Hospitals that operate on eyes need a microscope that one nurse can wheel from theatre to theatre. The surgeon and an assistant both look at the eye through it. The surgeon's hands are busy, so the picture must be centred, focused and magnified by foot. Larger moves are made by hand. The microscope must stay where it is left, also when the mains fail. It carries accessories such as a fundus viewer, whose carrier needs four M5 threads at 40 x 24 mm under the head.

The hospital runs the machine for ten years and pays for its repairs. Its own technician should be able to change electrical and wearing parts on site.

The maker is a medical instrument works with a machine shop. Tools must pay for themselves within three years, and two fitters build each machine with hand tools and a hoist.

| Target | Value |
|---|---|
| Volume | 500 a year |
| Price aim | 60,000 euros |
| Accessories on the head | 9 kg |
| Height of the patient's eye | 750 to 1,200 mm |
| Reach, column to eye, at any height and with the surgeon on any side | 1,000 mm at least |
| Centring by foot | 50 x 50 mm at least |
| Focusing by foot | 60 mm at least |
| Working distance | 200 mm |
| Magnification | 5 to 20 times |
| Tilt of the view | 10 degrees up, 30 down |
| Floor space of the base, wheels turned any way | 1,050 x 1,050 mm at most |
| Doorway, arms folded | 2,100 mm high |
| Mass | 250 kg at most |
| Mains | 120 V, 200 W |
| Stability (IEC 60601-1) | stands on a 5 degree slope in any working position |

# The design

**What hangs out there**

I estimate the head and its fine positioning at 15 kg. With 9 kg of accessories, 24 kg hangs about 1.42 m from the column, and some 21 kg of arm lies at 0.85 m. Together they make 52 kg m, or 510 N m on the column. That moment sets the column, the swivels and the base.

**Reaching over the patient**

One long boom would reach only a circle, and the nurse would have to roll the base for each correction. I use two upright swivels 450 mm apart, then a parallelogram arm with 700 mm links that keeps the head upright. It swings 31 degrees each way, which is 360 mm up and down.

The column is a 110 x 8 mm steel tube, 1,066 mm long. Under 510 N m it bends 0.0008 rad, which lowers the head by 1.1 mm. An 80 x 8 tube would give 3 mm.

**A base that is heavy and low**

The castor axes stand 388 mm from the middle each way. When the castors trail inward, the tipping line is only 388 - 40 = 348 mm out. A light welded base cannot hold the arm there. The base is a cross of cast iron, 37 mm thick and about 85 kg, with two 20 mm steel plates of 29 kg each under it. The plates are cut by laser, so ballast can be changed without a new pattern.

**Carrying a head that changes weight**

A counterweight 300 mm behind the pivot would need about 70 kg to balance 30 kg at 700 mm. That breaks the mass limit. A 4,500 N gas spring inside the arm does it instead. A knob and screw move its rear anchor, so its lever about the upper pin runs from 32 to 60 mm. That gives 144 to 270 N m, or 21 to 39 kg at the nose. Some 10 to 11 kg of this is the arm itself, so 11 to 28 kg can hang below. A spring of 3,800 N would balance only 22 kg, 2 kg less than hangs there with all accessories.

Two magnet pots with linings hold what is out of balance: 2 x 1,500 N x 0.35 x 80 mm = 84 N m, or 120 N at the head. The full 9 kg of accessories is 88 N.

If the spring fails, horns on the arm land on an adjustable steel bar. The worst place is near 20 degrees down: 334 N x 0.7 m x cos 20 / 45 mm = 4.9 kN. About 4.7 kN of it runs along the bar's M8 screw and makes about 130 MPa. That is at rest. A fall through the whole lift brings 334 N x 0.72 m = 240 J, far more than a steel stop can take up. This need is missed: the arm must have an oil damper that works without the spring. Its place in the arm, its lever and its force have to be worked out, and a drop test made with it.

**Swivels without play, held without current**

With bearings 100 mm apart, 0.02 mm of play would show as 0.3 mm at the eye. Each of these two swivels therefore has two preloaded 50 mm taper roller bearings, which see about 5 kN each at the column and less at the second swivel. Motors on these axes would cost gearboxes and sensors for moves that a hand makes well. Each gets a 60 N m permanent-magnet brake, which holds when the mains fail. On a 5 degree slope the first swivel needs 52 x 9.81 x sin 5 = 44 N m and the second about 27 N m. A brass-tipped knob screw holds the head's own swivel.

**Steering the picture by foot**

X, Y and focus use the same drive: a 10 W motor, a 19:1 gear and an M6 x 1 screw on miniature rails. One spare motor serves three axes; only the focus screw is 9 mm longer. The force is 2 pi x 0.13 N m x 0.28 / 1 mm, about 230 N, and I count on 220 N. Focus is the hard case, because it lifts head and accessories: 18 kg, or 177 N. The screw locks itself, so no brake is needed. Travels are 61 mm in X and Y and 70 mm in focus.

Two moving pairs of lenses between three fixed ones zoom 0.4 to 2.4 times in 16 mm. With f 200 below, f 170 tubes and 12.5 x eyepieces, the surgeon sees 4.3 to 25 times.

**Tilting an overhung head**

The 18 kg lies about 110 mm ahead of the tilt axis and makes 19 N m. A plain friction joint would drop the head when slackened. Instead a knob turns an M8 screw through mitre gears, and its bronze nut moves a 22 mm lever. The nut carries 880 N. Its lead angle is 3.2 degrees, so it does not run back. The whole range takes 17 turns.

**Made 500 times a year**

Die-casting tools for the large arms would not pay back in three years, and milling them from solid wastes metal and hours. The carrier beam, spring arm, nose, hanger and tilt arm are sand-cast in A356 and milled only where something seats or runs. That asks for 1.5 degrees of draft and 2 mm of stock. The price aim settles this.

Most covers are injection-moulded in flame-retardant ABS, with walls of 2 to 4 mm. The carrier's lower covers and the spring arm's cover are located by one screw, with slots for the others, because they shrink. The large shafts are turned, and ground only where bearings sit. Brakes, drives, gas spring, castors and supplies are bought.

**Cables that turn with the arms**

The mains inlet sits in the carrier arm, so no lead passes through the first swivel; the cord and the foot panel's cable hang outside. Four leads pass the 24 mm bore of the second. The lamp sits behind the second swivel, so of the three swivels the light guide crosses only the head's. A 200 W medical supply feeds about 6.9 A at 24 V, or 165 W.

**Building and opening it**

The base, the column and their covers come first. The carrier is lowered over a shaft that already bears its near bearing, then nut, brake and electrics follow. The arm goes on as a unit, then the arms' covers, the XY unit, hanger and head. The gas spring goes in empty and is charged with the arm locked level. The base cover has a slot past the column, so it comes off with the arms in place. Bearing rings are pressed in, so a trial build has to show whether two fitters manage with hand tools and a hoist.

**Check**

The model that follows lacks the arm's oil damper, a clamp for the XY unit's membrane and the gas spring's charging set, and is not released without them.

- Accessories, 9 kg: met by estimate. 24 kg hangs where the spring balances up to 28, and the brakes hold the 9 kg when they are put on or taken off. The fundus viewer's four M5 threads, at 40 x 24 mm, are under the head.
- Eye height: met, about 670 to 1,390 mm.
- Reach: met. The head's swivel turns 165 degrees each way, so with the surgeon's back to the column the arms cannot stretch fully. At the lift's ends its axis then lies 1,176 mm out, and with X at its end 1,176 - 102 - 30.5, or about 1,040 mm, remains. With 150, a sector of up to 20 degrees would be lost at 1,000 mm where the surgeon's back is to the column; the 15 more each way give back 30. Hose and light guide have to bear this twist.
- Centring and focusing: travels met, 61 x 61 and 70 mm. Lifting 177 N with 220 N leaves a fifth in hand, so focusing under full load is to be tested.
- Working distance: met, f 200. About 190 mm of it is free below the lens's mount.
- Magnification: met for the surgeon, 4.3 to 25 times. The zoom holds its focus at four points only, and between them the controller corrects it with the focus drive. The assistant has a fixed 10.6 times, so the range is missed there: the buyer must be asked whether that will do, or the branch needs its own zoom.
- Tilt: met, 15 up and 35 down.
- Floor space: met, 1,028 mm over the castors' pedals.
- Doorway: met, 1,885 mm with the arm lowered.
- Mass: to be confirmed by weighing. I estimate 224 to 244 kg. Whether one nurse can wheel it is to be tried out.
- Mains: to be tested. 165 W at 24 V leaves 35 W of the 200 W for the supply's own losses.
- Stability: to be tested. With the arms fully out and all castors trailing inward, about 67 kg m holds against 36, and the slope takes 14 more, so some 17 is in hand. With the castors 50 mm further in, 55 would hold against 39 and the same 14, with next to nothing in hand. The longer legs cost a larger shell mould and some 9 kg.
- Volume: the processes suit 500 a year. That the moulds pay back in three years, or 1,500 machines, isn't shown; their prices have to be set against the savings.
- Price: not costed, which must be done before release. Sand castings, hand-moved arms and one shared drive motor serve it.
- Ten years of use: not shown. The number of moves has to be worked out, and brake linings, drive nuts, hose and light guide run through it.
- Repair on site: partly met. Boards, swivel brakes and the drives of X, Y, focus and zoom come out with hand tools. A lock nut clamps the zoom's drive to its lens carriages; bonded to them, it could not be changed. The console's glass has two holes over the screws of the console's front and comes off with it; without them it would have to be peeled off. A new gas spring or lift brake needs a charging set, which must come with the machine and isn't among its parts yet. Missed is the XY unit's membrane, which must be peeled off to reach what lies behind it. A clamp has to be worked out that clears the hanger's display and lets the housing open.

The knobs for image inversion, for eye spacing and on the assistant's branch are fixed blanks. Eyepieces are set by hand.

design.py (build123d, millimetres) builds the pieces and their assembly, and ends with product, the parts list, where each made piece names the folder of its shop programs. Part 1 of 6:

FILE: design.py
"""Floor-standing microscope for eye surgery: base, column, carrier arm, spring arm, XY unit, hanger and head.

Each link has its own frame, with the origin on its joint, x along the link and z up. Pieces that occur once are drawn in
the frame of their link, pieces that repeat about their own axis.
"""
import math
from collections import defaultdict
from contextlib import contextmanager
from functools import cache
from typing import NamedTuple

from build123d import *


# ------------------------------------------------------------------ axes and pose
A1_HEIGHT, A2_RISE, CARRIER = 1300, 400, 450  # seat of the first swivel; the second above it and beside it
SWIVEL, LIFT, HEAD_SWIVEL = 160, 31, 165  # degrees each way; the lift gives 360 mm each way
LINK, LINK_GAP = 700, 80  # the parallelogram: pin to pin along and between the links
REAR_PIN, NOSE_PIN = (55, 40), (-150, 66)  # lower pins, in the frames of rear block and nose
XY_TRAVEL, FOCUS_TRAVEL, ZOOM_TRAVEL = 61, 70, 16
HEAD_DROP = 400  # frame of hanger and head below the nose's
TILT_AT, TILT_UP, TILT_DOWN = (-10, 43), 15, 35
POSE_A1, POSE_A2, POSE_LIFT, POSE_A4, POSE_Y = -16, -129, -23, 101, 17
A1_MIDDLE = -90  # heading of the carrier arm in the middle of its swing

# ------------------------------------------------------------------ shop sizes
WALL, DRAFT, SHUT_OFF = 3, 1, 3  # mouldings: wall, draft, and the lean of edges at which the mould shuts on itself
SLOT_PLAY = 1.5  # what a long cover's far slots give each way as it shrinks
CAST_DRAFT, STOCK = 1.5, 2  # sand castings
LEAD_IN, N7, TIGHT = 0.5, 0.04, 0.03  # how tight an outer ring sits in aluminium, and a pin or bush in its hole
PITCH = {2: 0.4, 2.5: 0.45, 3: 0.5, 4: 0.7, 5: 0.8, 6: 1, 8: 1.25, 10: 1.5, 12: 1.75, 16: 2}
CLEARANCE = {2: 2.4, 2.5: 2.9, 3: 3.4, 4: 4.5, 4.2: 4.8, 5: 5.5, 6: 6.6, 8: 9, 10: 11, 12: 13.5, 16: 18}
CAP_HEAD = {2: 3.8, 2.5: 4.5, 3: 5.5, 4: 7, 5: 8.5, 6: 10, 8: 13, 10: 16, 12: 18, 16: 24}
BUTTON_HEAD = {3: 5.7, 4: 7.6, 5: 9.5, 6: 10.5, 8: 14}
CLINCH = {3: (4.2, 6.3, 1.5), 4: (5.4, 7.9, 2), 5: (6.4, 8.7, 2)}  # self-clinching nuts: shank, body and height
POINT = 0.5 / math.tan(math.radians(70))  # height of a drill's point over its diameter

ADD, CUT, KEEP = Mode.ADD, Mode.SUBTRACT, Mode.INTERSECT
PX, NX, PY, NY, PZ, NZ = (1, 0, 0), (-1, 0, 0), (0, 1, 0), (0, -1, 0), (0, 0, 1), (0, 0, -1)
ORIGIN, SIDES = (0, 0, 0), (1, -1)


# ------------------------------------------------------------------ sketches and features
def polar(radius, degrees, about=(0, 0)):
    return about[0] + radius * math.cos(math.radians(degrees)), about[1] + radius * math.sin(math.radians(degrees))


def ring(radius, count, z, first=0):
    return [(*polar(radius, first + 360 * k / count), z) for k in range(count)]


def oblong(xs, ys, r=0):
    return [(xs[0], ys[0], r), (xs[1], ys[0], r), (xs[1], ys[1], r), (xs[0], ys[1], r)]


def both_ways(half):
    return -half, half


def level(z):
    return Plane.XY.offset(z)


def flank(y=0):
    """The plane of a side view (x, z) at y. Pads on it grow toward -y."""
    return Plane.XZ.offset(-y)


def carried(place, plane):
    return Plane(place * plane.location)


def facing(at, way):
    """The place that turns a piece's z into way, with its origin at a point."""
    return Location(Plane(at, x_dir=PX if abs(way[0]) < 0.999 else PY, z_dir=way))


def bends(corners, closed=True):
    """Lines and arcs through corners (x, y) or (x, y, radius)."""
    points, runs, edges = [Vector(*c[:2]) for c in corners], [], []
    for k, (corner, at) in enumerate(zip(corners, points)):
        if len(corner) < 3 or not corner[2]:
            runs.append((at, None, at))
            continue
        back, on = (points[k - 1] - at).normalized(), (points[(k + 1) % len(points)] - at).normalized()
        half = math.radians(back.get_angle(on)) / 2
        reach, rise = corner[2] / math.tan(half), corner[2] / math.sin(half) - corner[2]
        runs.append((at + back * reach, at + (back + on).normalized() * rise, at + on * reach))
    for k, (start, middle, end) in enumerate(runs):
        if middle is not None:
            edges.append(Edge.make_three_point_arc(start, middle, end))
        following = runs[(k + 1) % len(runs)][0]
        if (closed or k + 1 < len(runs)) and (following - end).length > 1e-6:
            edges.append(Edge.make_line(end, following))
    return Wire(edges)


def turn_sense(corners):
    return math.copysign(1, sum(a[0] * b[1] - b[0] * a[1] for a, b in zip(corners, corners[1:] + corners[:1])))


def outline(corners):
    return Face(bends(corners if turn_sense(corners) > 0 else corners[::-1]))


def inset(corners, by):
    """The same outline, smaller all round."""
    sense, points, moved = turn_sense(corners), [Vector(*c[:2]) for c in corners], []
    for k, (corner, at) in enumerate(zip(corners, points)):
        a, b = (at - points[k - 1]).normalized(), (points[(k + 1) % len(points)] - at).normalized()
        inward = Vector(-a.Y - b.Y, a.X + b.X) * (sense * by / (1 + a.dot(b)))
        r = corner[2] if len(corner) > 2 else 0
        moved.append((at.X + inward.X, at.Y + inward.Y, r and max(r - math.copysign(1, a.cross(b).Z * sense) * by, 0.5)))
    return moved


def pad(plane, corners, depth, taper=0, edge=0, both=False, mode=ADD):
    """An outline extruded from its plane, with draft and a rounded far edge."""
    with BuildPart() as feature:
        with BuildSketch(plane):
            add(outline(corners))
        extrude(amount=depth, taper=taper)
        if edge:
            fillet(feature.faces().filter_by(plane).sort_by(Axis(plane.origin, plane.z_dir))[-1].edges(), edge)
        if both:
            mirror(about=plane)
    add(feature.part, mode=mode)


def block(xs, ys, zs, r=0, mode=ADD):
    pad(level(min(zs)), oblong(sorted(xs), sorted(ys), r), abs(zs[1] - zs[0]), mode=mode)


def turned(profile, place=Location(), mode=ADD):
    """Corners (radius, z) revolved about z."""
    with BuildPart() as feature:
        with BuildSketch(Plane.XZ):
            add(outline(profile))
        revolve(axis=Axis.Z)
    add(feature.part.moved(place), mode=mode)


def rod(at, way, d, length, end_d=None, mode=ADD):
    turned([(0, 0), (d / 2, 0), ((end_d or d) / 2, length), (0, length)], facing(at, way), mode)


def tube(bore, d, z0, z1, mode=ADD):
    turned(oblong((bore / 2, d / 2), (z0, z1)), mode=mode)


def arc_slot(plane, about, radius, middle, sweep, width, depth):
    with BuildSketch(plane) as slot:
        with BuildLine(mode=Mode.PRIVATE) as line:
            CenterArc(about, radius, middle - sweep / 2, sweep)
        SlotArc(line.edge(), width)
    extrude(slot.sketch, amount=depth, dir=plane.z_dir, mode=CUT)


def stop_slot(plane, about, radius, middle, sweep, pin, depth):
    """The way of a stop pin: it is 0.5 clear at each side, and meets only the ends."""
    arc_slot(plane, about, radius, middle, sweep - 2 * math.degrees(0.48 / radius), pin + 1, depth)


def crease(part, one, other):
    """The edges at which faces of two kinds meet; each kind is a test of a face's normal."""
    first, second = ({e for f in part.faces() if test(f.normal_at()) for e in f.edges()} for test in (one, other))
    return list(first & second)


def folded(path, thickness, radius):
    """The section of a sheet that is bent along a mid-line, with one inner radius."""
    points, left, right = [Vector(*p) for p in path], [], []
    for k, at in enumerate(points):
        a = (at - points[k - 1] if k else points[1] - at).normalized()
        b = (points[k + 1] - at).normalized() if k + 1 < len(points) else a
        side, turn = Vector(-a.Y - b.Y, a.X + b.X) * (thickness / 2 / (1 + a.dot(b))), a.cross(b).Z
        radii = (0, 0) if abs(turn) < 1e-9 else (radius, radius + thickness)[:: 1 if turn > 0 else -1]
        left.append((at.X + side.X, at.Y + side.Y, radii[0]))
        right.append((at.X - side.X, at.Y - side.Y, radii[1]))
    return right + left[::-1]


# ------------------------------------------------------------------ holes and screws
def hole(at, way, d, depth, kind="drill", pitch=0):
    """kind: drill, flat, tap, ream, bore or sink; way points out of the mouth."""
    pitch = pitch or (PITCH[d] if kind == "tap" else 0)
    r, core = d / 2, (d - pitch) / 2
    mouth = [(0, 0), (r + LEAD_IN, 0), (r, -LEAD_IN), (r, -depth)]
    shapes = {
        "drill": [(0, 0), (r, 0), (r, -depth), (0, -depth - POINT * d)],
        "flat": [(0, 0), (r, 0), (r, -depth), (0, -depth)],
        "tap": [(0, 0), (r, 0), (r, -depth), (core, -depth), (core, -depth - 2 * pitch), (0, -depth - 2 * pitch - POINT * 2 * core)],
        "ream": mouth + [(r - 0.1, -depth), (r - 0.1, -depth - 1), (0, -depth - 1 - POINT * (d - 0.2))],
        "bore": mouth + [(0, -depth)],
        "sink": [(0, 0), (r, 0), (0, -r)],
    }
    turned(shapes[kind], facing(at, way), CUT)


class Screws(NamedTuple):
    """A set of like screws. seats: where the heads bear; way: toward the heads; grip: what they clamp."""
    kind: str
    d: float
    length: float
    way: tuple
    grip: float
    seats: list

    def points(self, down=0.0):
        return [Vector(seat) - Vector(self.way) * down for seat in self.seats]

    def mirrored(self):
        return self._replace(way=(self.way[0], -self.way[1], self.way[2]), seats=[(x, -y, z) for x, y, z in self.seats])


def clear(screws, sunk=0):
    """Clearance holes, with counterbores as deep as sunk."""
    for seat, mouth in zip(screws.points(), screws.points(-sunk)):
        if sunk:
            head = {"Button": BUTTON_HEAD, "Tapping": {4.2: 8}}.get(screws.kind, CAP_HEAD)[screws.d]
            hole(mouth, screws.way, math.ceil(head + 0.4), sunk, "flat")
        hole(seat, screws.way, CLEARANCE[screws.d], screws.grip + 0.5)
        if screws.kind == "Countersunk":
            hole(seat, screws.way, 2.24 * screws.d + 0.1, 0, "sink")


def tap(screws, depth=None):
    """Tapped holes, 1.5 pitches deeper than the screws reach."""
    for mouth in screws.points(screws.grip):
        hole(mouth, screws.way, screws.d, depth or screws.length - screws.grip + 1.5 * PITCH[screws.d], "tap")


def pierce(screws, length=None):
    """Clearance holes that are cut by laser, moulded, or come with a bought part."""
    for seat in screws.points(-1):
        rod(seat, tuple(-Vector(screws.way)), CLEARANCE[screws.d], (length or screws.grip) + 2, mode=CUT)


def clinch_holes(screws, thickness):
    """Cut by laser, for nuts that are pressed in from behind the sheet."""
    for mouth in screws.points(screws.grip - 0.5):
        rod(mouth, tuple(-Vector(screws.way)), CLINCH[screws.d][0], thickness + 1, mode=CUT)


def thread_list(points, way, d, depth, male=False, pitch=None):
    return [{"male": male, "d": d, "pitch": pitch or PITCH[d], "from": list(Vector(p)), "to": list(Vector(p) - Vector(way) * depth)} for p in points]


class Moulding(NamedTuple):
    """A moulded piece is its skin less the rest. parting: its normal is the pull; room: the inside, with ribs and bosses left standing;
    sunk: wells and holes that reach in from the outside; under: what a stepped parting takes from the rim."""
    parting: Plane
    skin: Part
    room: Part = None
    sunk: Part = None
    under: Part = None

    def mirrored(self):
        flip = lambda v: (v.X, -v.Y, v.Z)
        return Moulding(Plane(flip(self.parting.origin), flip(self.parting.x_dir), flip(self.parting.z_dir)), *(s and s.mirror(Plane.XZ) for s in self[1:]))


def moulded(form):
    add(form.skin)
    for taken in (form.under, form.room, form.sunk):
        if taken:
            add(taken, mode=CUT)


def cove(room, parting, radius):
    """Rounds the ridges of a room off its parting: they become the moulding's inside corners."""
    normals = defaultdict(list)
    for face in room.faces():
        for edge in face.edges():
            normals[edge].append(face.normal_at(edge @ 0.5))
    turns = {edge: pair[0] - pair[-1] for edge, pair in normals.items() if parting.to_local_coords(edge @ 0.5).Z > 0.1}
    fillet([edge for edge, turn in turns.items() if turn.length > 0.2 and not room.is_inside(edge @ 0.5 + turn * 0.2)], radius)


def screw_boss(at, way, d, root_d, height):
    """Left standing in a room, from its face to a flat wall, with a rounded root."""
    foot = root_d / 2 + WALL / 2
    turned([(0, 0), (d / 2, 0), (root_d / 2, height, WALL / 2), (foot, height), (foot, height + 1), (0, height + 1)], facing(at, way), CUT)


def core_pin(screws):
    """Moulded clearance holes, which narrow toward the work."""
    for seat in screws.seats:
        rod(seat, tuple(-Vector(screws.way)), CLEARANCE[screws.d] + 0.02 * screws.grip, screws.grip, CLEARANCE[screws.d])


def hex_socket(at, flats, depth):
    pad(Plane(at, z_dir=NZ), [polar(flats / math.sqrt(3), 60 * k) for k in range(6)], depth, mode=CUT)


def make_screw(kind, d, length):
    """ISO 4762, 7380, 10642 and 4026, and pan-head tapping screws."""
    r, tip = d / 2, 0.1 * d
    shank = [(0, -length), (r - tip, -length), (r, tip - length)]
    with BuildPart() as screw:
        if kind == "Cap":
            turned(shank + [(r, 0), (CAP_HEAD[d] / 2, 0), (CAP_HEAD[d] / 2, d - tip), (CAP_HEAD[d] / 2 - tip, d), (0, d)])
            hex_socket((0, 0, d), 0.8 * d, 0.55 * d)
        elif kind == "Button":
            turned(shank + [(r, 0), (BUTTON_HEAD[d] / 2, 0), (BUTTON_HEAD[d] / 2, 0.1 * d), (0.6 * d, 0.55 * d, 0.4 * d), (0, 0.55 * d)])
            hex_socket((0, 0, 0.55 * d), 0.6 * d, 0.35 * d)
        elif kind == "Countersunk":
            turned(shank + [(r, -0.62 * d), (1.12 * d, 0), (0, 0)])
            hex_socket(ORIGIN, 0.6 * d, 0.4 * d)
        elif kind == "Set":
            turned(shank + [(r, 0), (0, 0)])
            hex_socket(ORIGIN, 0.5 * d, 0.5 * d)
        else:
            turned([(0, -length), (0.1 * d, -length), (r, 0.8 * d - length), (r, 0), (0.95 * d, 0), (0.95 * d, 0.8 * d, 0.4 * d), (0, 0.8 * d)])
            hex_socket((0, 0, 0.8 * d), 0.6 * d, 0.4 * d)
    return screw.part


def make_dowel(d, length):
    with BuildPart() as pin:
        turned([(0, 0), (0.4 * d, 0), (d / 2, 0.1 * d), (d / 2, length - 0.1 * d), (0.4 * d, length), (0, length)])
    return pin.part


def make_clinch_nut(d):
    shank, body, height = CLINCH[d]
    with BuildPart() as nut:
        tube(d, shank, -0.9, 0)
        tube(d, body, 0, height)
    return nut.part


def make_thin_nut(d, flats, height):
    with BuildPart() as nut:
        pad(level(0), [polar(flats / math.sqrt(3), 60 * k) for k in range(6)], height)
        turned([(d / 2, 0), (flats / 2, 0), (0.585 * flats, 0.8), (0.585 * flats, height - 0.8), (flats / 2, height), (d / 2, height)], mode=KEEP)
    return nut.part


def make_ring(bore, d, width):
    """Needle bearings, spacers and washers."""
    with BuildPart() as piece:
        tube(bore, d, 0, width)
    return piece.part


def make_key(width, height, length):
    """DIN 6885 A, lying along z with its underside at x = 0."""
    with BuildPart() as key:
        pad(Plane.YZ, oblong(both_ways(width / 2), both_ways(length / 2), width / 2), height)
    return key.part


def make_lock_nut(thread, d, height):
    """Slotted shaft nut after DIN 981."""
    with BuildPart() as nut:
        turned([(thread / 2, 0), (d / 2 - 4, 0), (d / 2, 2), (d / 2, height), (thread / 2, height)])
        with PolarLocations(d / 2, 4):
            block((-2.5, 1), (-3, 3), (0, height), mode=CUT)
    return nut.part


def make_lens(d, thickness, sag, plano=False):
    """A lens or cemented pair, its rim from z = 0 to thickness; hollow if the sag is negative; a plano lens is flat underneath."""
    with BuildPart() as lens:
        with BuildSketch(Plane.XZ):
            with BuildLine():
                Line((0, 0 if plano else -sag), (0, thickness + sag))
                TangentArc((0, thickness + sag), (d / 2 - 1, thickness), tangent=(1, 0))
                Polyline((d / 2 - 1, thickness), (d / 2, thickness), (d / 2, 0), (0 if plano else d / 2 - 1, 0))
                if not plano:
                    TangentArc((0, -sag), (d / 2 - 1, 0), tangent=(1, 0))
            make_face()
        revolve(axis=Axis.Z)
    return lens.part


def make_block(length, width, height):
    """Prism blocks and cemented splitters, standing on z = 0."""
    with BuildPart() as piece:
        block(both_ways(length / 2), both_ways(width / 2), (0, height))
    return piece.part


# ================================================================== base
TIP, TIP_R, NOTCH, NOTCH_R = 388, 50, 158, 90  # castor axes at (+-TIP, +-TIP); the bays between the legs
SKIRT, CROWN, SHELL_WALL = 46, 246, 4
CASTOR_SEAT, DECK_UNDER, DECK_TOP, COLUMN_SEAT = 140, 143, 180, 196  # the iron under the shell
BALLAST_T, BALLAST_REACH, NOSE_R = 20, 290, 48.5
INSERT_HALF, INSERT_POST = 60, (0, 135, 218)
SPRUE_REACH, SPRUE_POCKET = 62.5, (6, 0.7)  # the sprues of shell and insert end in pockets under the foot cover
LEGS = (45, 135, 225, 315)
CASTOR_HEADINGS = (70, -130, -90, 28)
WHEEL_D, TRAIL, CASTOR_THREAD = 125, 40, 20
BALLAST_SCREWS = Screws("Cap", 16, 60, NZ, 2 * BALLAST_T, ring(200, 4, CASTOR_SEAT - 2 * BALLAST_T, 45))
SHELL_SCREWS = Screws("Tapping", 4.2, 32, NZ, 20, ring(385, 4, DECK_TOP - 20, 45))
INSERT_SCREW = Screws("Tapping", 4.2, 32, NZ, 20, [(*INSERT_POST[:2], INSERT_POST[2] - 20)])
CLAMPING_HOLES = ring(290, 4, DECK_TOP, 45)  # the casting is screwed down by them for milling
COLUMN_SCREWS = Screws("Cap", 10, 40, PZ, 18, ring(73, 6, COLUMN_SEAT + 18))


def star(grow):
    """The cross in plan."""
    heading = math.atan2(TIP - NOTCH, TIP) + math.asin(TIP_R / math.hypot(TIP, TIP - NOTCH))
    apex = NOTCH / (1 - math.tan(heading)) * math.sqrt(2)
    return inset([c for leg in LEGS for c in ((*polar(NOTCH, leg - 45), NOTCH_R), (*polar(apex, leg), TIP_R))], -grow)


def base_casting():
    with BuildPart() as iron:
        pad(level(DECK_UNDER), star(-6), DECK_TOP - DECK_UNDER, 2)
        for at in ring(TIP * math.sqrt(2), 4, DECK_UNDER, 45):  # a knock on a bumper goes through the shell into these noses
            rod(at, PZ, 2 * NOSE_R, DECK_TOP - DECK_UNDER, 2 * NOSE_R - 2.6)
        turned([(405, DECK_TOP), (620, 155), (620, 200), (405, 200)], mode=CUT)
        rod((0, 0, DECK_TOP), PZ, 190, COLUMN_SEAT + STOCK - DECK_TOP, 180)
        rod((*INSERT_POST[:2], DECK_TOP), PZ, 36, INSERT_POST[2] - DECK_TOP, 28)
        for x, y, _ in ring(TIP * math.sqrt(2), 4, 0, 45) + BALLAST_SCREWS.seats:
            rod((x, y, DECK_UNDER), NZ, 52, DECK_UNDER - CASTOR_SEAT + STOCK, 48)
    return iron.part


def make_base_body():
    with BuildPart() as body:
        add(base_casting())
        rod((0, 0, CASTOR_SEAT), NZ, 1200, 10, mode=CUT)
        rod((0, 0, COLUMN_SEAT), PZ, 200, 10, mode=CUT)
        hole((0, 0, COLUMN_SEAT), PZ, 60, 7, "bore")
        tap(COLUMN_SCREWS)
        tap(BALLAST_SCREWS)
        for at in CLAMPING_HOLES:
            hole(at, PZ, CLEARANCE[6], DECK_TOP - DECK_UNDER + 1)
        for at in ring(TIP * math.sqrt(2), 4, CASTOR_SEAT, 45):
            hole(at, NZ, 12, 36, "tap")
        for screws in (SHELL_SCREWS, INSERT_SCREW):
            for x, y, z in screws.seats:
                hole((x, y, z + screws.grip), PZ, 5.5, screws.grip + z - DECK_UNDER)
                hole((x, y, DECK_UNDER), NZ, 9, z - DECK_UNDER, "flat")
    return body.part


def make_ballast_plate():
    with BuildPart() as plate:
        pad(level(0), star(-8), BALLAST_T)
        pad(level(0), [polar(BALLAST_REACH * math.sqrt(2), 90 * k) for k in range(4)], BALLAST_T, mode=KEEP)
        for x, y, _ in BALLAST_SCREWS.seats:
            rod((x, y, 0), PZ, CLEARANCE[16], BALLAST_T, mode=CUT)
        rod((*INSERT_POST[:2], 0), PZ, 20, BALLAST_T, mode=CUT)  # the driver reaches the insert's screw here
    return plate.part


@cache
def base_dome(wall):
    with BuildPart() as dome:
        pad(level(SKIRT), star(7 - wall), 205, 2)
        turned([(0, 0), (700, 0), (700, 151 - wall), (140, CROWN - wall, 1000), (0, CROWN - wall)], mode=KEEP)
        fillet(crease(dome.part, lambda n: n.Z > 0.5, lambda n: abs(n.Z) < 0.2), 6 - wall)
    return dome.part


def base_room(screws, pin):
    with BuildPart() as room:
        add(base_dome(SHELL_WALL))
        for foot in screws.points(screws.grip):
            turned([(1.7, 0), (4.2, 0), (4.7, 32), (0, 32), (0, pin), (1.48, pin)], Pos(foot), CUT)
    return room.part


def insert_gap(half, mode):
    with BuildPart() as wedge:
        pad(Plane((0, 0, CROWN + 10), PX, NZ), oblong(both_ways(half), (-400, half)), CROWN, 0.5)
    add(wedge.part, mode=mode)


def base_shell_form():
    with BuildPart() as skin:
        add(base_dome(0))
        insert_gap(INSERT_HALF, CUT)
    with BuildPart() as under:  # the legs rise over the castors
        for leg in LEGS:
            pad(carried(Rot(0, 0, leg), flank(110)), [(318, 20), (640, 20), (640, 138), (400, 138), (318, SKIRT)], 220)
    return Moulding(level(SKIRT), skin.part, base_room(SHELL_SCREWS, 21), under=under.part)


def make_base_shell():
    with BuildPart() as shell:
        moulded(base_shell_form())
    return shell.part


def base_insert_form():
    """Closes the slot by which the shell passes the column."""
    with BuildPart() as skin:
        add(base_dome(0))
        block((-70, 70), (INSERT_HALF, 260), (SKIRT, CROWN + 5), mode=KEEP)
    with BuildPart() as room:
        add(base_room(INSERT_SCREW, 24.5))
        block((-70, 70), (INSERT_HALF - 15, 260), (SKIRT, CROWN + 5), mode=KEEP)
    with BuildPart() as under:
        block((-75, 75), (INSERT_HALF - 15, 260), (SKIRT - 5, CROWN + 5))
        insert_gap(INSERT_HALF - 0.4, CUT)
    return Moulding(level(SKIRT), skin.part, room.part, under=under.part)


def make_base_insert():
    with BuildPart() as insert:
        moulded(base_insert_form())
    return insert.part


def bumper_form():
    with BuildPart() as skin:
        pad(level(146), star(13), 8, edge=6, both=True)
        pad(level(SKIRT), star(7.03), 150, 2, mode=CUT)
        pad(carried(Rot(0, 0, 45), level(130)), oblong((402, 660), (-100, 100)), 30, mode=KEEP)
    return Moulding(level(146), skin.part)


def make_bumper():
    with BuildPart() as bumper:
        moulded(bumper_form())
    return bumper.part


def make_castor_stem():
    with BuildPart() as stem:
        turned([(0, 96), (7, 96), (7, 132), (15, 132), (15, CASTOR_SEAT), (6, CASTOR_SEAT), (6, CASTOR_SEAT + CASTOR_THREAD), (0, CASTOR_SEAT + CASTOR_THREAD)])
    return stem.part


def make_castor_housing():
    with BuildPart() as housing:
        pad(flank(), [(-21, 131.9), (30, 131.9, 30), (92, 104, 30), (84, 50, 20), (24, 36, 20), (-21, 84, 20)], 15, edge=4, both=True)
        rod((0, 0, 125), PZ, 42, 6.9)
        rod((0, 0, 95.9), PZ, 14.1, 40, mode=CUT)
        rod((TRAIL, -20, WHEEL_D / 2), PY, 12.1, 40, mode=CUT)
        block((80, 100), (-6, 6), (84, 92), mode=CUT)
    return housing.part


def make_castor_wheels():
    r = WHEEL_D / 2
    with BuildPart() as wheels:
        half = [(6, 15.2), (r, 15.2, 6), (r, 36, 6), (50, 36), (50, 34), (0, 34)]
        turned(half + [(c[0], -c[1], *c[2:]) for c in half[::-1]], facing((TRAIL, 0, r), PY))
    return wheels.part


def make_castor_cap():
    with BuildPart() as cap:
        turned([(0, 0), (50, 0), (50, 2.5), (30, 4, 200), (0, 4)])
    return cap.part


def make_castor_pedal():
    with BuildPart() as pedal:
        block((80, 104), (-6, 6), (84, 92))
        pad(level(86), [(100, -32, 3), (116, -28, 10), (126, 0, 40), (116, 28, 10), (100, 32, 3)], 7, edge=2.5)
    return pedal.part


# ================================================================== column
COLUMN_D, COLUMN_WALL, COLUMN_PLAY = 110, 8, 0.7  # precision tube after EN 10305, neither turned nor bored: what goes over or into it has this play at each side
COLUMN_FOOT, COLUMN_HEAD = COLUMN_SEAT + 18, A1_HEIGHT - 20
SPIGOT_R, COLLAR_R = COLUMN_D / 2 - COLUMN_WALL - COLUMN_PLAY, COLUMN_D / 2 + COLUMN_PLAY
FOOT_FLANGE = [(20, -5), (29.5, -5), (29.98, -4.5), (29.98, 0), (85, 0), (85, 17), (84, 18), (SPIGOT_R, 18), (SPIGOT_R, 29), (SPIGOT_R - 1, 30), (20, 30)]
HEAD_FLANGE = [(12.5, -30), (SPIGOT_R - 1, -30), (SPIGOT_R, -29), (SPIGOT_R, -20), (52, -20), (52, -1), (51, 0), (20.5, 0), (20, -0.5), (20, -4), (12.5, -4)]  # its weld lies on the tube's end, where the collar passes it
COLLAR = [(COLLAR_R + 0.5, 800), (58.5, 800), (59, 800.5), (65, 860), (65, 950), (61.2, 961.5), (60.5, 962), (COLLAR_R + 0.5, 962), (COLLAR_R, 961.5), (COLLAR_R, 800.5)]
HANDLE_D, HANDLE_WALL, HANDLE_BEND = 25, 2, 60
HANDLE_AT, HANDLE_TILT = (0, -72.5, 917), 8
HANDLE_BLOCK = (56, 27, 30)  # welded in between the tube's ends; its flat back takes the handle's moment
HANDLE_SEAT = HANDLE_AT[1] + HANDLE_BLOCK[1] / 2
HANDLE_PATH = [(HANDLE_BLOCK[0] / 2, 0), (150, 0, HANDLE_BEND), (192, 488, HANDLE_BEND), (-192, 488, HANDLE_BEND), (-150, 0, HANDLE_BEND), (-HANDLE_BLOCK[0] / 2, 0)]
HANDLE_SCREWS = Screws("Button", 8, 35, NY, 21, [(x, HANDLE_SEAT - 21, HANDLE_AT[2]) for x in (-13, 13)])
COLLAR_SCREW = Screws("Button", 8, 16, NY, 8, [(0, -63, 879)])
HOOK_D, HOOK_START, HOOK_THREAD = 8, 47, 22
HOOK_PATH = [(HOOK_START, 0), (135, 0, 12), (135, 28)]
HOOKS = [(0, 822), (90, 880), (180, 822)]  # heading and height: two for cables, one for the foot panel
HOOK_SEATS = (59.5, 64, 59.5)  # where their lock nuts bear on the collar
PANEL_HALF, PANEL_BACK = 120, 80


def make_column():
    with BuildPart() as column:
        tube(COLUMN_D - 2 * COLUMN_WALL, COLUMN_D, COLUMN_FOOT, COLUMN_HEAD)
        for x, _, z in HANDLE_SCREWS.seats + COLLAR_SCREW.seats:
            hole((x, -COLUMN_D / 2, z), NY, 8, COLUMN_WALL + 7, "tap")
        for heading, z in HOOKS:
            hole((*polar(COLUMN_D / 2, heading), z), (*polar(1, heading), 0), HOOK_D, COLUMN_WALL + 4, "tap")
    return column.part


def make_foot_flange():
    with BuildPart() as flange:
        turned(FOOT_FLANGE)
        clear(COLUMN_SCREWS._replace(seats=[(x, y, 18) for x, y, _ in COLUMN_SCREWS.seats]))
    return flange.part


def make_head_flange():
    with BuildPart() as flange:
        turned(HEAD_FLANGE)
        tap(SWIVEL_SCREWS)
    return flange.part


def make_foot_cover():
    with BuildPart() as cover:
        block((-67, 67), (-67, 67), (0, 4), 5)
        rod(ORIGIN, PZ, 2 * COLLAR_R, 4, mode=CUT)
        for at in ring(SPRUE_REACH, 4, 0):
            hole(at, NZ, *SPRUE_POCKET)
    return cover.part


def make_collar():
    with BuildPart() as collar:
        turned(COLLAR)
        block((-40, 40), (-70, HANDLE_SEAT), [HANDLE_AT[2] + z for z in both_ways(HANDLE_BLOCK[2] / 2 + 0.3)], mode=CUT)
        block((-1.1, 1.1), (-70, -57.5), (795, 868), mode=CUT)  # the seam down the front
        for x, _, z in HANDLE_SCREWS.seats:
            hole((x, HANDLE_SEAT, z), NY, CLEARANCE[8], 11)
        clear(COLLAR_SCREW, 2)
        for (heading, z), seat in zip(HOOKS, HOOK_SEATS):
            way = (*polar(1, heading), 0)
            hole((*polar(seat + 3, heading), z), way, 16, 3, "flat")
            hole((*polar(seat, heading), z), way, 8.5, 10)
    return collar.part


def make_handle():
    with BuildPart() as handle:
        with BuildSketch(Plane.YZ.offset(HANDLE_PATH[0][0])):
            Circle(HANDLE_D / 2)
            Circle(HANDLE_D / 2 - HANDLE_WALL, mode=CUT)
        sweep(path=bends(HANDLE_PATH, closed=False))
    return handle.part


def make_handle_block():
    with BuildPart() as middle:
        block(*([at + reach for reach in both_ways(size / 2)] for at, size in zip(HANDLE_AT, HANDLE_BLOCK)))
        clear(HANDLE_SCREWS, HANDLE_BLOCK[1] - HANDLE_SCREWS.grip)
    return middle.part


def make_hook():
    with BuildPart() as hook:
        with BuildSketch(Plane.YZ.offset(HOOK_START)):
            Circle(HOOK_D / 2)
        sweep(path=Plane.XZ * bends(HOOK_PATH, closed=False))
    return hook.part


def make_foot_panel():
    with BuildPart() as panel:
        pad(Plane.YZ, [(PANEL_BACK, 415), (112, 415, 8), (162, 805, 20), (146, 838, 10), (PANEL_BACK, 838)], PANEL_HALF, edge=6, both=True)
        pad(flank(122), oblong((-105, 105), (820, 904), 22), 20)
        pad(flank(123), oblong((-85, 85), (844, HOOKS[1][1] + HOOK_D / 2), 10), 22, mode=CUT)
    return panel.part


def make_foot_panel_sole():
    with BuildPart() as sole:
        pad(flank(PANEL_BACK), oblong(both_ways(PANEL_HALF), (417, 836), 8), 8)
        for x in (-100, 100):
            for z in (440, 810):
                rod((x, PANEL_BACK - 8, z), NY, 30, 10, 24)
    return sole.part


def make_foot_panel_keys():
    """Joystick, rockers and six buttons on one mat, in the plane of the panel's sloping face."""
    with BuildPart() as keys:
        block((-108, 108), (20, 365), (0, 2), 12)
        for x in (-80, 80):
            block((x - 22, x + 22), (60, 210), (2, 10), 10)
            for y in (250, 340):
                rod((x, y, 2), PZ, 30, 22, 24)
            rod((x, 38, 2), PZ, 24, 12, 20)
        rod((0, 310, 2), PZ, 44, 34, 26)
    return keys.part


# ================================================================== the two swivels
# Their own frame: z = 0 is the face of the shaft's flange, and z runs on through bearings, nut and brake.
HUB_R, HUB_FROM, HUB_TO, HUB_CORE = 58, 22, 156, 68
TAPER_BORE, TAPER_D, TAPER_T = 50, 80, 20  # 32010
TAPER_SEATS, CUP_SEAT = (40, 120), 79.95  # shoulders of the outer rings, and their bore: P7, in aluminium
SWIVEL_END, SWIVEL_KEY_AT, BRAKE_BORE, FLANGE_T = 194, 171, 40, 12
SWIVEL_KEY, SWIVEL_KEYWAY = (12, 8, 28), 15  # DIN 6885 for a shaft of 40, and the keyway's floor from the axis
BRAKE_R, BRAKE_FLANGE_R, BRAKE_SEAT_T = 53, 65, 14
NEAR_SEAT, FAR_SEAT = 50.016, 49.984  # m6 for the cone that is pressed to the shoulder, g6 for the one that the nut sets
SWIVEL_SHAFT = [(12, -3), (19.5, -3), (19.98, -2.5), (19.98, 0), (44.5, 0), (45, 0.5), (45, FLANGE_T - 0.5), (44.5, FLANGE_T), (28.5, FLANGE_T), (28.5, 20),
                (NEAR_SEAT / 2, 20), (NEAR_SEAT / 2, 40), (FAR_SEAT / 2, 40), (FAR_SEAT / 2, 138.5), (24, 139.5),
                (21.2, 139.5), (21.2, 142.5), (22.5, 142.5), (22.5, 152), (21.5, 153), (19.99, 153), (19.99, SWIVEL_END - 1), (19, SWIVEL_END), (12, SWIVEL_END)]
SWIVEL_THREAD = dict(d=45, pitch=1.5, z=(153, 142.5))
SWIVEL_SCREWS = Screws("Button", 8, 25, PZ, FLANGE_T, [(*polar(36, a), FLANGE_T) for a in (30, 150, 210, 330)])
BRAKE_SCREWS = Screws("Cap", 5, 16, PZ, 6, ring(BRAKE_FLANGE_R - 6, 4, HUB_TO + 6, 45))
BRAKE_SET_SCREW = Screws("Set", 5, 8, NX, 0, [(-BRAKE_BORE / 2 - 7.99, 0, 189)])
STOP_R, STOP_D, STOP_DEPTH, FINGER_D, FINGER_DEPTH = 50.5, 10, 30, 8, 14  # a finger in the flange swings between two pins in the hub
STOP_SPREAD = 180 - SWIVEL - math.degrees(math.asin((STOP_D + FINGER_D) / 2 / STOP_R))  # each stop pin from the middle of the blind sector
A2_PLACE = Pos(CARRIER, 0, A2_RISE) * Rot(180, 0, 0)
STOP_HEADINGS = (180, 90)  # the blind sectors of A1 and A2 on the carrier arm


def make_swivel_shaft():
    with BuildPart() as shaft:
        turned(SWIVEL_SHAFT)
        clear(SWIVEL_SCREWS)
        hole((0, 45, FLANGE_T / 2), PY, FINGER_D - TIGHT, FINGER_DEPTH + 0.05, "ream")
        half = SWIVEL_KEY[0] / 2 - 0.01  # P9
        pad(Plane.YZ.offset(SWIVEL_KEYWAY), oblong(both_ways(half), [SWIVEL_KEY_AT + z for z in both_ways(SWIVEL_KEY[2] / 2)], half), 6, mode=CUT)
    return shaft.part


def make_taper_outer_ring():
    with BuildPart() as cup:
        turned([(34.5, 0), (TAPER_D / 2, 0, 1), (TAPER_D / 2, 15.5), (38.4, 15.5)])
    return cup.part


def make_taper_inner_ring():
    return make_turned([(TAPER_BORE / 2, 0.5), (29, 0.5), (29, 2.4), (35.08, 2.4), (38.2, 14.8), (33.5, 17), (33.5, TAPER_T), (TAPER_BORE / 2, TAPER_T, 1)])


def make_swivel_brake_magnet():
    with BuildPart() as magnet:
        turned([(34, HUB_TO), (BRAKE_FLANGE_R, HUB_TO), (BRAKE_FLANGE_R, HUB_TO + 6), (BRAKE_R, HUB_TO + 6), (BRAKE_R, 178), (49, 178), (49, 176), (38, 176), (38, 178), (34, 178)])
        pierce(BRAKE_SCREWS)
    return magnet.part


def make_swivel_brake_armature():
    with BuildPart() as armature:
        turned([(BRAKE_BORE / 2, 157), (28, 157), (28, 178), (BRAKE_R, 178), (BRAKE_R, 184), (28, 184), (28, SWIVEL_END), (BRAKE_BORE / 2, SWIVEL_END)])
        block((0, 23.3), both_ways(SWIVEL_KEY[0] / 2), (150, 200), mode=CUT)
        rod((-30, 0, 189), PX, 5, 12, mode=CUT)
    return armature.part


# ================================================================== carrier arm
LID_HALF, BELLY_HALF, CONSOLE_BACK, CONSOLE_FACE, CONSOLE_UNDER = 106, 98, -420, -440, -100
LID_NOSE, LID_EDGE, BELLY_EDGE = 552, 10, 16
LID_TOP, LID_SEAL, LID_SEAL_X = 317, (12, 3), (-412, 366)
LID_SIDE = [(-450, -200), (620, -200), (620, LID_TOP), (340, LID_TOP, 1200), (-100, 245, 1500), (-450, 152)]
LID_HEM = [(640, 294), (330, 236, 1500), (-110, 100, 700), (-310, -60, 350), (-346, -160), (-386, -158, 6), (CONSOLE_BACK, CONSOLE_UNDER), (CONSOLE_BACK, 200), (-480, 200), (-480, -240), (640, -240)]
BELLY_SIDE = [(-450, -155), (-48, -174, 50), (95, 32, 420), (330, 118, 900), (640, 174), (640, 340), (-450, 340)]
BELLY_RIM = [(-388, -200), (-388, -150), (-414, -104), (-414, 118), (-345, 148), (-100, 160), (120, 205), (380, 278), (660, 288), (660, 380), (-480, 380), (-480, -200)]
BELLY_LEAN, BELLY_NOSE = 11.5, 300 + BELLY_HALF  # the nose draws back toward the underside
BELLY_PLANE = carried(Pos(444, 0, 270) * Rot(0, BELLY_LEAN, 0), Plane((BELLY_HALF - BELLY_NOSE, 0, -750)))
VENTS, VENT_FIRST, VENT_LAST, VENT_SIZE = 28, (83, 118), (289, 179), (4, 48)
BEAM = [(30, 36), (120, 72, 80), (385, 248, 30), (425, 248), (425, 300), (380, 300, 60), (200, 258, 120), (78, 150, 15), (30, 150)]
BEAM_CORE = [(78, 66, 10), (116, 79, 60), (372, 249, 8), (372, 290, 8), (203, 251, 100), (78, 140, 10)]
BEAM_WINDOWS = [(135, 140), (270, 228)]
SPINE_UNDER, SPINE_TOP, SPINE_END = 120, 150, -410
BOSS_FACE = BELLY_HALF - WALL
LID_SCREWS = Screws("Button", 4, 16, NY, 6, [(x, -BOSS_FACE - 6, 136) for x in (-330, -130)])
BELLY_SCREW = Screws("Button", 4, 12, NY, WALL, [(362, -BELLY_HALF, 262)])
BEAM_CLAMPING = [(x, side * 66, z + 11) for x, _, z in (LID_SCREWS.seats[0], BELLY_SCREW.seats[0]) for side in SIDES]  # holes by which it is screwed down for milling
DOME_TOP = A2_RISE - HUB_FROM + WALL
DOME_SCREWS = Screws("Button", 4, 12, PZ, WALL, [(*polar(51, a, (CARRIER, 0)), DOME_TOP) for a in (0, 180)])
TRAY_T, TRAY_HALF, TRAY_FLOOR, TRAY_REAR, TRAY_FRONT = 2.5, 90, -148, -122, -417  # mid-planes
TRAY_SLOPE = ((-387, TRAY_FLOOR), (TRAY_FRONT, -104))
TRAY_PATH = [(-90, SPINE_UNDER - TRAY_T / 2), (TRAY_REAR, SPINE_UNDER - TRAY_T / 2), (TRAY_REAR, TRAY_FLOOR), *TRAY_SLOPE, (TRAY_FRONT, SPINE_UNDER - TRAY_T / 2), (-383, SPINE_UNDER - TRAY_T / 2)]
TRAY_SCREWS = Screws("Cap", 5, 25, PZ, 20, [(x, y, SPINE_UNDER + 20) for x in (-100, -395) for y in (-9, 9)])
TRAY_FACE, TRAY_INNER, TRAY_TOP = TRAY_FRONT - TRAY_T / 2, TRAY_REAR - TRAY_T / 2, TRAY_FLOOR + TRAY_T / 2
SUPPLY_AT, INLET_AT, FAN_AT = (-262, -28, TRAY_TOP), (-190, 58, TRAY_FLOOR - TRAY_T / 2), (TRAY_INNER, 0, -60)
SUPPLY_SCREWS = Screws("Button", 4, 6, NZ, TRAY_T, [(SUPPLY_AT[0] + x, SUPPLY_AT[1] + y, INLET_AT[2]) for x in (-75, 75) for y in (-25, 25)])
INLET_SCREWS = Screws("Button", 3, 8, NZ, 3, [(INLET_AT[0] + x, INLET_AT[1], INLET_AT[2] - 3) for x in (-20, 20)])
FAN_HOLES, FAN_T, GUARD_T = 71.5, 25, 4
FAN_SCREWS = Screws("Cap", 4, 30, NX, FAN_T, [(FAN_AT[0] - FAN_T, y * FAN_HOLES / 2, FAN_AT[2] + z * FAN_HOLES / 2) for y, z in ((1, 1), (-1, -1))])
BOARD_T, SPACER_L = 1.6, 6
CONTROL_BOARD, CONTROL_HOLES, CONTROL_AT = (140, 90), (130, 80), (TRAY_INNER - SPACER_L, 0, 50)
CONTROL_SCREWS = Screws("Cap", 3, 12, NX, BOARD_T + SPACER_L, [(CONTROL_AT[0] - BOARD_T, y * CONTROL_HOLES[0] / 2, CONTROL_AT[2] + z * CONTROL_HOLES[1] / 2) for y in SIDES for z in SIDES])
SCREEN_Z, SCREEN = 44, (109, 85)
SCREEN_SCREWS = Screws("Button", 3, 8, NX, 4, [(TRAY_FACE - 4, y * 70, SCREEN_Z + z * 35) for y in SIDES for z in SIDES])
CONSOLE_SCREWS = Screws("Button", 4, 8, NX, WALL, [(TRAY_FACE - WALL, y, 105) for y in (-50, 50)])
EARTH_SCREW = Screws("Button", 4, 6, PZ, 1, [(-150, 58, TRAY_TOP + 1)])
GLAND_AT = (-158, 77, TRAY_TOP)  # grips the foot panel's cable
GROMMET_AT, GROMMET_HOLE = (TRAY_REAR, -68, -15), 30  # the harness leaves here
TRAY_NUTS = (TRAY_SCREWS, INLET_SCREWS, FAN_SCREWS, CONTROL_SCREWS, SCREEN_SCREWS, CONSOLE_SCREWS, EARTH_SCREW)
SLOPE_WAY = Vector(TRAY_SLOPE[0][1] - TRAY_SLOPE[1][1], 0, TRAY_SLOPE[1][0] - TRAY_SLOPE[0][0]).normalized()
SLOPE_AT = Vector(sum(p[0] for p in TRAY_SLOPE) / 2, 0, sum(p[1] for p in TRAY_SLOPE) / 2) + SLOPE_WAY * (TRAY_T / 2)
SWITCH_PLACE, RELEASE_PLACE = (Location(Plane(SLOPE_AT + Vector(0, y, 0), PY, SLOPE_WAY)) for y in (-50, 52))


def drafted_ends(x, z0, z1):
    """Trims a round whose axis lies in the parting, so that its ends leave the sand."""
    pad(flank(), oblong((x - 80, x + 80), (z0, z1)), 70, CAST_DRAFT, both=True, mode=KEEP)


def upright(x, d, z0, z1):
    with BuildPart() as round_:
        rod((x, 0, z0), PZ, d, z1 - z0)
        drafted_ends(x, z0, z1)
    return round_.part


HUBS = [(0, HUB_FROM, HUB_TO), (CARRIER, A2_RISE - HUB_TO, A2_RISE - HUB_FROM)]


def carrier_beam_cores():
    with BuildPart() as box:
        pad(flank(), BEAM_CORE, 35, CAST_DRAFT, 5, both=True)
        for x, z in BEAM_WINDOWS:
            for way in (PY, NY):
                rod((x, 0, z), way, 44, 75, 38)
    return [box.part, *(upright(x, HUB_CORE, z0 - 35, z1 + 35) for x, z0, z1 in HUBS)]


def carrier_beam_casting():
    with BuildPart() as casting:
        pad(flank(), BEAM, 42, CAST_DRAFT, 9, both=True)
        pad(flank(), [(SPINE_END, SPINE_UNDER - 3, 6), (-40, SPINE_UNDER - 3), (-40, SPINE_TOP), (SPINE_END, SPINE_TOP, 6)], 20, CAST_DRAFT, 3, both=True)
        for x, z0, z1 in HUBS:
            add(upright(x, 2 * HUB_R, z0 - 3.5, z1 + 3.5))
            add(upright(x, 2 * BRAKE_FLANGE_R + 2, *((z0 - 3.5, z0 + BRAKE_SEAT_T) if x else (z1 - BRAKE_SEAT_T, z1 + 3.5))))  # the brake's seat
        for x, _, z in LID_SCREWS.seats + BELLY_SCREW.seats:
            for way in (PY, NY):
                rod((x, 0, z), way, 22, BOSS_FACE, 16)
    return casting.part


def make_carrier_beam():
    with BuildPart() as beam:
        add(carrier_beam_casting())
        add(carrier_beam_cores(), mode=CUT)
        for (x, z0, z1), heading, way in zip(HUBS, STOP_HEADINGS, (NZ, PZ)):
            near, far, back = (z0, z1, PZ) if way == NZ else (z1, z0, NZ)
            rod((x, 0, near), way, 2 * HUB_R + 2, 5, mode=CUT)
            rod((x, 0, far), back, 2 * BRAKE_FLANGE_R + 4, 5, mode=CUT)
            hole((x, 0, near), way, CUP_SEAT, TAPER_SEATS[0] - HUB_FROM, "bore")
            hole((x, 0, far), back, CUP_SEAT, HUB_TO - TAPER_SEATS[1], "bore")
            for px, py, _ in BRAKE_SCREWS.seats:
                hole((x + px, py, far), back, BRAKE_SCREWS.d, 12, "tap")
            for side in SIDES:
                hole((*polar(STOP_R, heading + side * STOP_SPREAD, (x, 0)), near), way, STOP_D - TIGHT, STOP_DEPTH, "ream")
        for x, _, _ in TRAY_SCREWS.seats[::2]:
            block((x - 30, x + 16), (-25, 25), (SPINE_UNDER - 5, SPINE_UNDER), mode=CUT)
        for screws in (LID_SCREWS, BELLY_SCREW):
            tap(screws)
            tap(screws.mirrored())
        tap(DOME_SCREWS)
        for at in BEAM_CLAMPING:
            hole(at, PZ, CLEARANCE[5], 22)
        clear(TRAY_SCREWS._replace(grip=TRAY_SCREWS.grip + 3), SPINE_TOP - TRAY_SCREWS.seats[0][2])
    return beam.part


def carrier_body(plane, half, nose, side, edge, wall, crease_at):
    """Half of a carrier cover: flat flanks that meet in a round nose, cut to a side view."""
    with BuildPart() as body:
        pad(plane, inset([(-700, -half), (nose, -half, half), (nose, half, half), (-700, half)], wall), 900)
        pad(flank(), inset(side, wall), 120, DRAFT, mode=KEEP)
        fillet(crease(body.part, crease_at, lambda n: n.Y < -0.3), edge - wall)
    return body.part


@cache
def lid_form():
    shape = lambda wall: carrier_body(level(-300), LID_HALF, LID_NOSE, LID_SIDE, LID_EDGE, wall, lambda n: n.Z > 0.7)
    with BuildPart() as skin:
        add(shape(0))
        rod((CARRIER, 0, 300), PZ, 156, LID_TOP + 7 - 300)  # a collar that the dome holds shut
        block((-600, 600), (0, 120), (-300, 400), mode=CUT)
        fillet(skin.edges().sort_by_distance((CARRIER, -78, LID_TOP))[0], WALL / 2)
        pad(flank(1), LID_HEM, 130, mode=CUT)
    with BuildPart() as room:
        add(shape(WALL))
        rod((CARRIER, 0, 290), PZ, 150, 50)
        for x, _, z in LID_SCREWS.seats:
            screw_boss((x, -BELLY_HALF, z), NY, 15, 15.6, LID_HALF - WALL - BELLY_HALF)
    with BuildPart() as sunk:
        for seat in LID_SCREWS.seats:
            rod(seat, NY, 9, 10, 9.5)
            rod(seat, PY, CLEARANCE[4], WALL + 1)
    return Moulding(flank(), skin.part, room.part, sunk.part)


@cache
def belly_form():
    shape = lambda wall: carrier_body(BELLY_PLANE, BELLY_HALF, BELLY_NOSE, BELLY_SIDE, BELLY_EDGE, wall, lambda n: n.Z < -0.4 and n.Y > -0.1)
    plugs = [((70, 0, -22), PX), ((505, 0, 191), PX)]
    with BuildPart() as skin:
        add(shape(0))
        turned([(0, -129), (62, -129, 2), (83, 30), (0, 30)])  # the sleeve over the column's head
        for at, way in plugs:
            turned([(0, 0), (13, 0), (13, 30 if at[0] > 100 else 16, 3), (0, 30 if at[0] > 100 else 16)], facing(at, way))
        pad(flank(1), BELLY_RIM, 130, mode=CUT)
        block((-600, 600), (0, 120), (-300, 400), mode=CUT)
        for k in range(VENTS):
            x, z = (a + (b - a) * k / (VENTS - 1) for a, b in zip(VENT_FIRST, VENT_LAST))
            pad(flank(-90), oblong((x - VENT_SIZE[0] / 2, x + VENT_SIZE[0] / 2), (z - VENT_SIZE[1] / 2, z + VENT_SIZE[1] / 2), 1.5), 10, mode=CUT)
        rear, middle, front = ((x, z) for x, _, z in LID_SCREWS.seats + BELLY_SCREW.seats)
        with BuildSketch(flank(-90)):  # the middle screw locates it; the outer two lie in slots
            with Locations(middle):
                Circle(CLEARANCE[4] / 2)
            with Locations(rear):
                SlotCenterToCenter(2 * SLOT_PLAY, CLEARANCE[4])
            with Locations(front):
                SlotCenterToCenter(2 * SLOT_PLAY, CLEARANCE[4], math.degrees(math.atan2(front[1] - middle[1], front[0] - middle[0])))
        extrude(amount=10, mode=CUT)
    with BuildPart() as room:
        add(shape(WALL))
        turned([(0, -200), (58, -200), (58, -126), (59.4, -126), (81, 40), (0, 40)])
        for at, way in plugs:
            rod(at, way, 20, 27 if at[0] > 100 else 13)
        pad(flank(), oblong((-238, -137), (-188, -147)), 84, SHUT_OFF)  # the way to the mains inlet
    return Moulding(flank(), skin.part, room.part)


def make_lid_right():
    with BuildPart() as lid:
        moulded(lid_form())
    return lid.part


def make_lid_left():
    return mirror(make_lid_right(), Plane.XZ)


def make_lid_seal():
    """It lies under the seam of the two lids, above the electrics."""
    half, thickness = LID_SEAL[0] / 2, LID_SEAL[1]
    with BuildPart() as strip:
        pad(flank(), inset(LID_SIDE, WALL), half, DRAFT, both=True)
        pad(flank(), inset(LID_SIDE, WALL + thickness), half, both=True, mode=CUT)
        block(LID_SEAL_X, both_ways(half), (100, 400), mode=KEEP)
    return strip.part

def make_belly_right():
    with BuildPart() as belly:
        moulded(belly_form())
    return belly.part


def make_belly_left():
    return mirror(make_belly_right(), Plane.XZ)


def dome_form():
    rim, place = LID_TOP + 1, Pos(CARRIER, 0, 0)
    with BuildPart() as skin:
        turned([(0, rim), (85, rim), (84.97, rim + 2), (78, 356, 90), (61, DOME_TOP, 6), (0, DOME_TOP)], place)
        rod((CARRIER, 0, DOME_TOP - 5), PZ, 88, 6, mode=CUT)
        pierce(DOME_SCREWS)
        for side in SIDES:
            notch = carried(place * Rot(0, 0, STOP_HEADINGS[1] + side * STOP_SPREAD), level(DOME_TOP - 5))
            pad(notch, oblong((30, STOP_R + 6), both_ways(6), 5.9), 6, mode=CUT)
    with BuildPart() as room:
        turned([(0, rim), (82, rim), (75.2, 355, 87), (59.4, DOME_TOP - WALL, WALL / 2), (0, DOME_TOP - WALL)], place)
    return Moulding(level(rim), skin.part, room.part)


def make_dome():
    with BuildPart() as dome:
        moulded(dome_form())
    return dome.part


def console_form():
    back = Plane((CONSOLE_BACK - 0.3, 0, 0), NY, NX)

    def shape(wall):
        with BuildPart() as body:
            for depth, half, low, high in ((0, LID_HALF, CONSOLE_UNDER, 160), (CONSOLE_BACK - 0.3 - CONSOLE_FACE - wall, 90, -97, 154)):
                with BuildSketch(back.offset(depth)):
                    add(outline(inset(oblong((-half - 0.4 * wall * bool(depth), half + 0.4 * wall * bool(depth)), (low, high), 6), wall * (1 if depth else 1.2))))
            loft(ruled=True)
        return body.part

    with BuildPart() as skin:
        add(shape(0))
        block((CONSOLE_FACE - 1, CONSOLE_FACE + 5), both_ways(SCREEN[0] / 2 + 0.5), (SCREEN_Z - SCREEN[1] / 2 - 0.5, SCREEN_Z + SCREEN[1] / 2 + 0.5), mode=CUT)
        for seat in CONSOLE_SCREWS.points(WALL):
            rod(seat, NX, 14, 10, 14.5)
        pad(back, oblong(both_ways(4), (CONSOLE_UNDER, CONSOLE_UNDER + 2)), 2.5, DRAFT)  # a land for the gate
    with BuildPart() as room:
        add(shape(WALL))
        for seat in CONSOLE_SCREWS.points(WALL):
            rod(seat, NX, 14, 20, 15, CUT)
        cove(room.part, back, WALL / 2)
    with BuildPart() as sunk:
        for seat in CONSOLE_SCREWS.seats:
            rod(seat, NX, 9, 20, 10)
            rod(seat, PX, CLEARANCE[4], WALL + 1)
    return Moulding(back, skin.part, room.part, sunk.part)


def make_console_front():
    with BuildPart() as front:
        moulded(console_form())
    return front.part


def make_console_glass():
    with BuildPart() as glass:
        pad(level(0), [(-72, -11, 18), (72, -11, 18), (72, 152, 2), (-72, 152, 2)], 2)
        block(both_ways(SCREEN[0] / 2 + 0.5), (SCREEN_Z - SCREEN[1] / 2 - 0.5, SCREEN_Z + SCREEN[1] / 2 + 0.5), (0, 2), 1, CUT)
        for _, y, z in CONSOLE_SCREWS.seats:  # the driver reaches the front's screws here
            rod((-y, z, 0), PZ, 10, 2, mode=CUT)
    return glass.part


def make_touch_screen():
    with BuildPart() as screen:
        block((TRAY_FACE - 4, TRAY_FACE), (-75, 75), (SCREEN_Z - 42, SCREEN_Z + 42))
        block((CONSOLE_FACE + 4, TRAY_FACE), (-63, 63), (SCREEN_Z - 49, SCREEN_Z + 49))
        block((CONSOLE_FACE - 1.5, TRAY_FACE), both_ways(SCREEN[0] / 2), (SCREEN_Z - SCREEN[1] / 2, SCREEN_Z + SCREEN[1] / 2))
        pierce(SCREEN_SCREWS)
    return screen.part


def make_tray():
    with BuildPart() as tray:
        pad(flank(TRAY_HALF), folded(TRAY_PATH, TRAY_T, TRAY_T), 2 * TRAY_HALF)
        chamfer(tray.faces().filter_by(Axis.Y).edges(), 0.2)  # a hand at the switch meets these edges
        pierce(SUPPLY_SCREWS)
        block((INLET_AT[0] - 14, INLET_AT[0] + 14), (INLET_AT[1] - 10.5, INLET_AT[1] + 10.5), (TRAY_FLOOR - 3, TRAY_FLOOR + 3), 2, CUT)
        rod((TRAY_REAR + 3, 0, FAN_AT[2]), NX, 76, 6, mode=CUT)
        rod((TRAY_REAR + 3, *GROMMET_AT[1:]), NX, GROMMET_HOLE, 6, mode=CUT)
        rod((TRAY_FRONT - 3, 0, SCREEN_Z), PX, 24, 6, mode=CUT)  # the screen's plug
        rod(GLAND_AT, NZ, 12.3, TRAY_T, mode=CUT)
        with Locations(SWITCH_PLACE):
            block((-20, 20), (-10, 10), (-4, 1), mode=CUT)
        with Locations(RELEASE_PLACE):
            rod((0, 0, 1), NZ, 16, 5, mode=CUT)
        for screws in TRAY_NUTS:
            clinch_holes(screws, TRAY_T)
    return tray.part


def make_grommet():
    r, half = GROMMET_HOLE / 2, TRAY_T / 2
    with BuildPart() as grommet:
        side = [(r - 3, half + 2.5, 1), (r + 3, half + 2.5, 2), (r + 3, half), (r, half)]
        turned(side + [(c[0], -c[1], *c[2:]) for c in side[::-1]])
    return grommet.part


def make_cable_gland():
    """EN 62444, M12 x 1.5, for cable of 3 to 6.5."""
    with BuildPart() as gland:
        pad(level(0), [polar(15 / math.sqrt(3), 60 * k) for k in range(6)], 11)
        turned([(0, -8), (6, -8), (6, 0), (7, 0), (7, 18, 3), (0, 18)])
        rod((0, 0, -8), PZ, 5.2, 26, mode=CUT)
    return gland.part


def make_power_supply():
    with BuildPart() as supply:
        block((-107.5, 107.5), (-57.5, 57.5), (0, 30))
        block((90, 107.5), (-45, 45), (18, 30), mode=CUT)
        with Locations((-10, 0, 29)), GridLocations(12, 1, 14, 1):
            block((-2, 2), (-45, 45), (0, 1), mode=CUT)
        for x, y, _ in SUPPLY_SCREWS.seats:
            rod((x - SUPPLY_AT[0], y - SUPPLY_AT[1], 0), PZ, 4, 5, mode=CUT)
    return supply.part


def make_mains_inlet():
    """IEC 60320 C14, with line filter and fuses."""
    with BuildPart() as inlet:
        block((-25, 25), (-11.5, 11.5), (-3, 0), 5)
        block((-13.7, 13.7), (-10.2, 10.2), (0, 42), 2)
        block((-12.2, 12.2), (-8.2, 8.2), (-3, 14), 2, CUT)
        for x, y in ((-7, -2), (7, -2), (0, 2)):
            block((x - 1, x + 1), (y - 2, y + 2), (1, 14))
        for x in (-20, 20):
            rod((x, 0, 0), NZ, CLEARANCE[3], 3, mode=CUT)
    return inlet.part


def make_fan():
    with BuildPart() as fan:
        block((-40, 40), (-40, 40), (0, FAN_T), 5)
        rod(ORIGIN, PZ, 76, FAN_T, mode=CUT)
        rod(ORIGIN, PZ, 32, FAN_T - 2)
        with PolarLocations(0, 4, 45):
            block((10, 39), (-1.5, 1.5), (0, 2))
        with PolarLocations(0, 7), Locations(Pos(0, 0, 13) * Rot(40, 0, 0)):
            block((12, 35), (-9, 9), (-0.6, 0.6))
        for at in ring(FAN_HOLES / math.sqrt(2), 4, 0, 45):
            rod(at, PZ, CLEARANCE[4], FAN_T, mode=CUT)
    return fan.part


def make_fan_guard():
    with BuildPart() as guard:
        block((-40, 40), (-40, 40), (0, GUARD_T), 5)
        for r in (8, 16, 24, 32):
            tube(2 * r, 2 * r + 12, 0, GUARD_T, CUT)
        with PolarLocations(0, 4, 45):
            block((6, 39), (-1, 1), (0, GUARD_T))
        for at in ring(FAN_HOLES / math.sqrt(2), 4, 0, 45):
            rod(at, PZ, CLEARANCE[4], GUARD_T, mode=CUT)
    return guard.part


def make_mains_switch():
    with BuildPart() as switch:
        block((-22.5, 22.5), (-12.5, 12.5), (0, 2), 2)
        pad(flank(9), [(-17, 2), (17, 2), (17, 7), (0, 4)], 18)
        block((-19.9, 19.9), (-9.9, 9.9), (-20, 0))
        pad(flank(5), [(-19.9, -9), (19.9, -9), (20.5, -TRAY_T), (-20.5, -TRAY_T)], 10)
    return switch.part


def make_panel_button(d, panel, depth):
    """A snap-in push button for a hole of d in a panel of that thickness."""
    with BuildPart() as button:
        r = d / 2 - 0.05
        turned([(0, -depth), (r - 0.3, -depth), (r + 0.45, -panel), (r, -panel), (r, 0), (r + 2, 0), (r + 2, 2), (r - 1, 2), (r - 1, 5, 2), (0, 5)])
    return button.part


def make_board(size, holes):
    with BuildPart() as board:
        block(both_ways(size[0] / 2), both_ways(size[1] / 2), (0, BOARD_T))
        with GridLocations(*holes, 2, 2):
            rod(ORIGIN, PZ, 3.2, BOARD_T, mode=CUT)
    return board.part


def make_control_board():
    return make_board(CONTROL_BOARD, CONTROL_HOLES)


def make_earth_lug():
    with BuildPart() as lug:
        rod(ORIGIN, PZ, 8, 1)
        block((0, 10), (-2, 2), (0, 1))
        rod((9, 0, 2), PX, 4, 8)
        rod(ORIGIN, PZ, 4.3, 1, mode=CUT)
    return lug.part


# ================================================================== knobs and mitre gears
SPINDLE_D, FLAT_R, FLAT_L = 6, 2.4, 5  # the shafts of knobs and small gears, and the flats that their set screws bear on
KNOB_SET_Z, GEAR_SET_Z = 5, 10.7
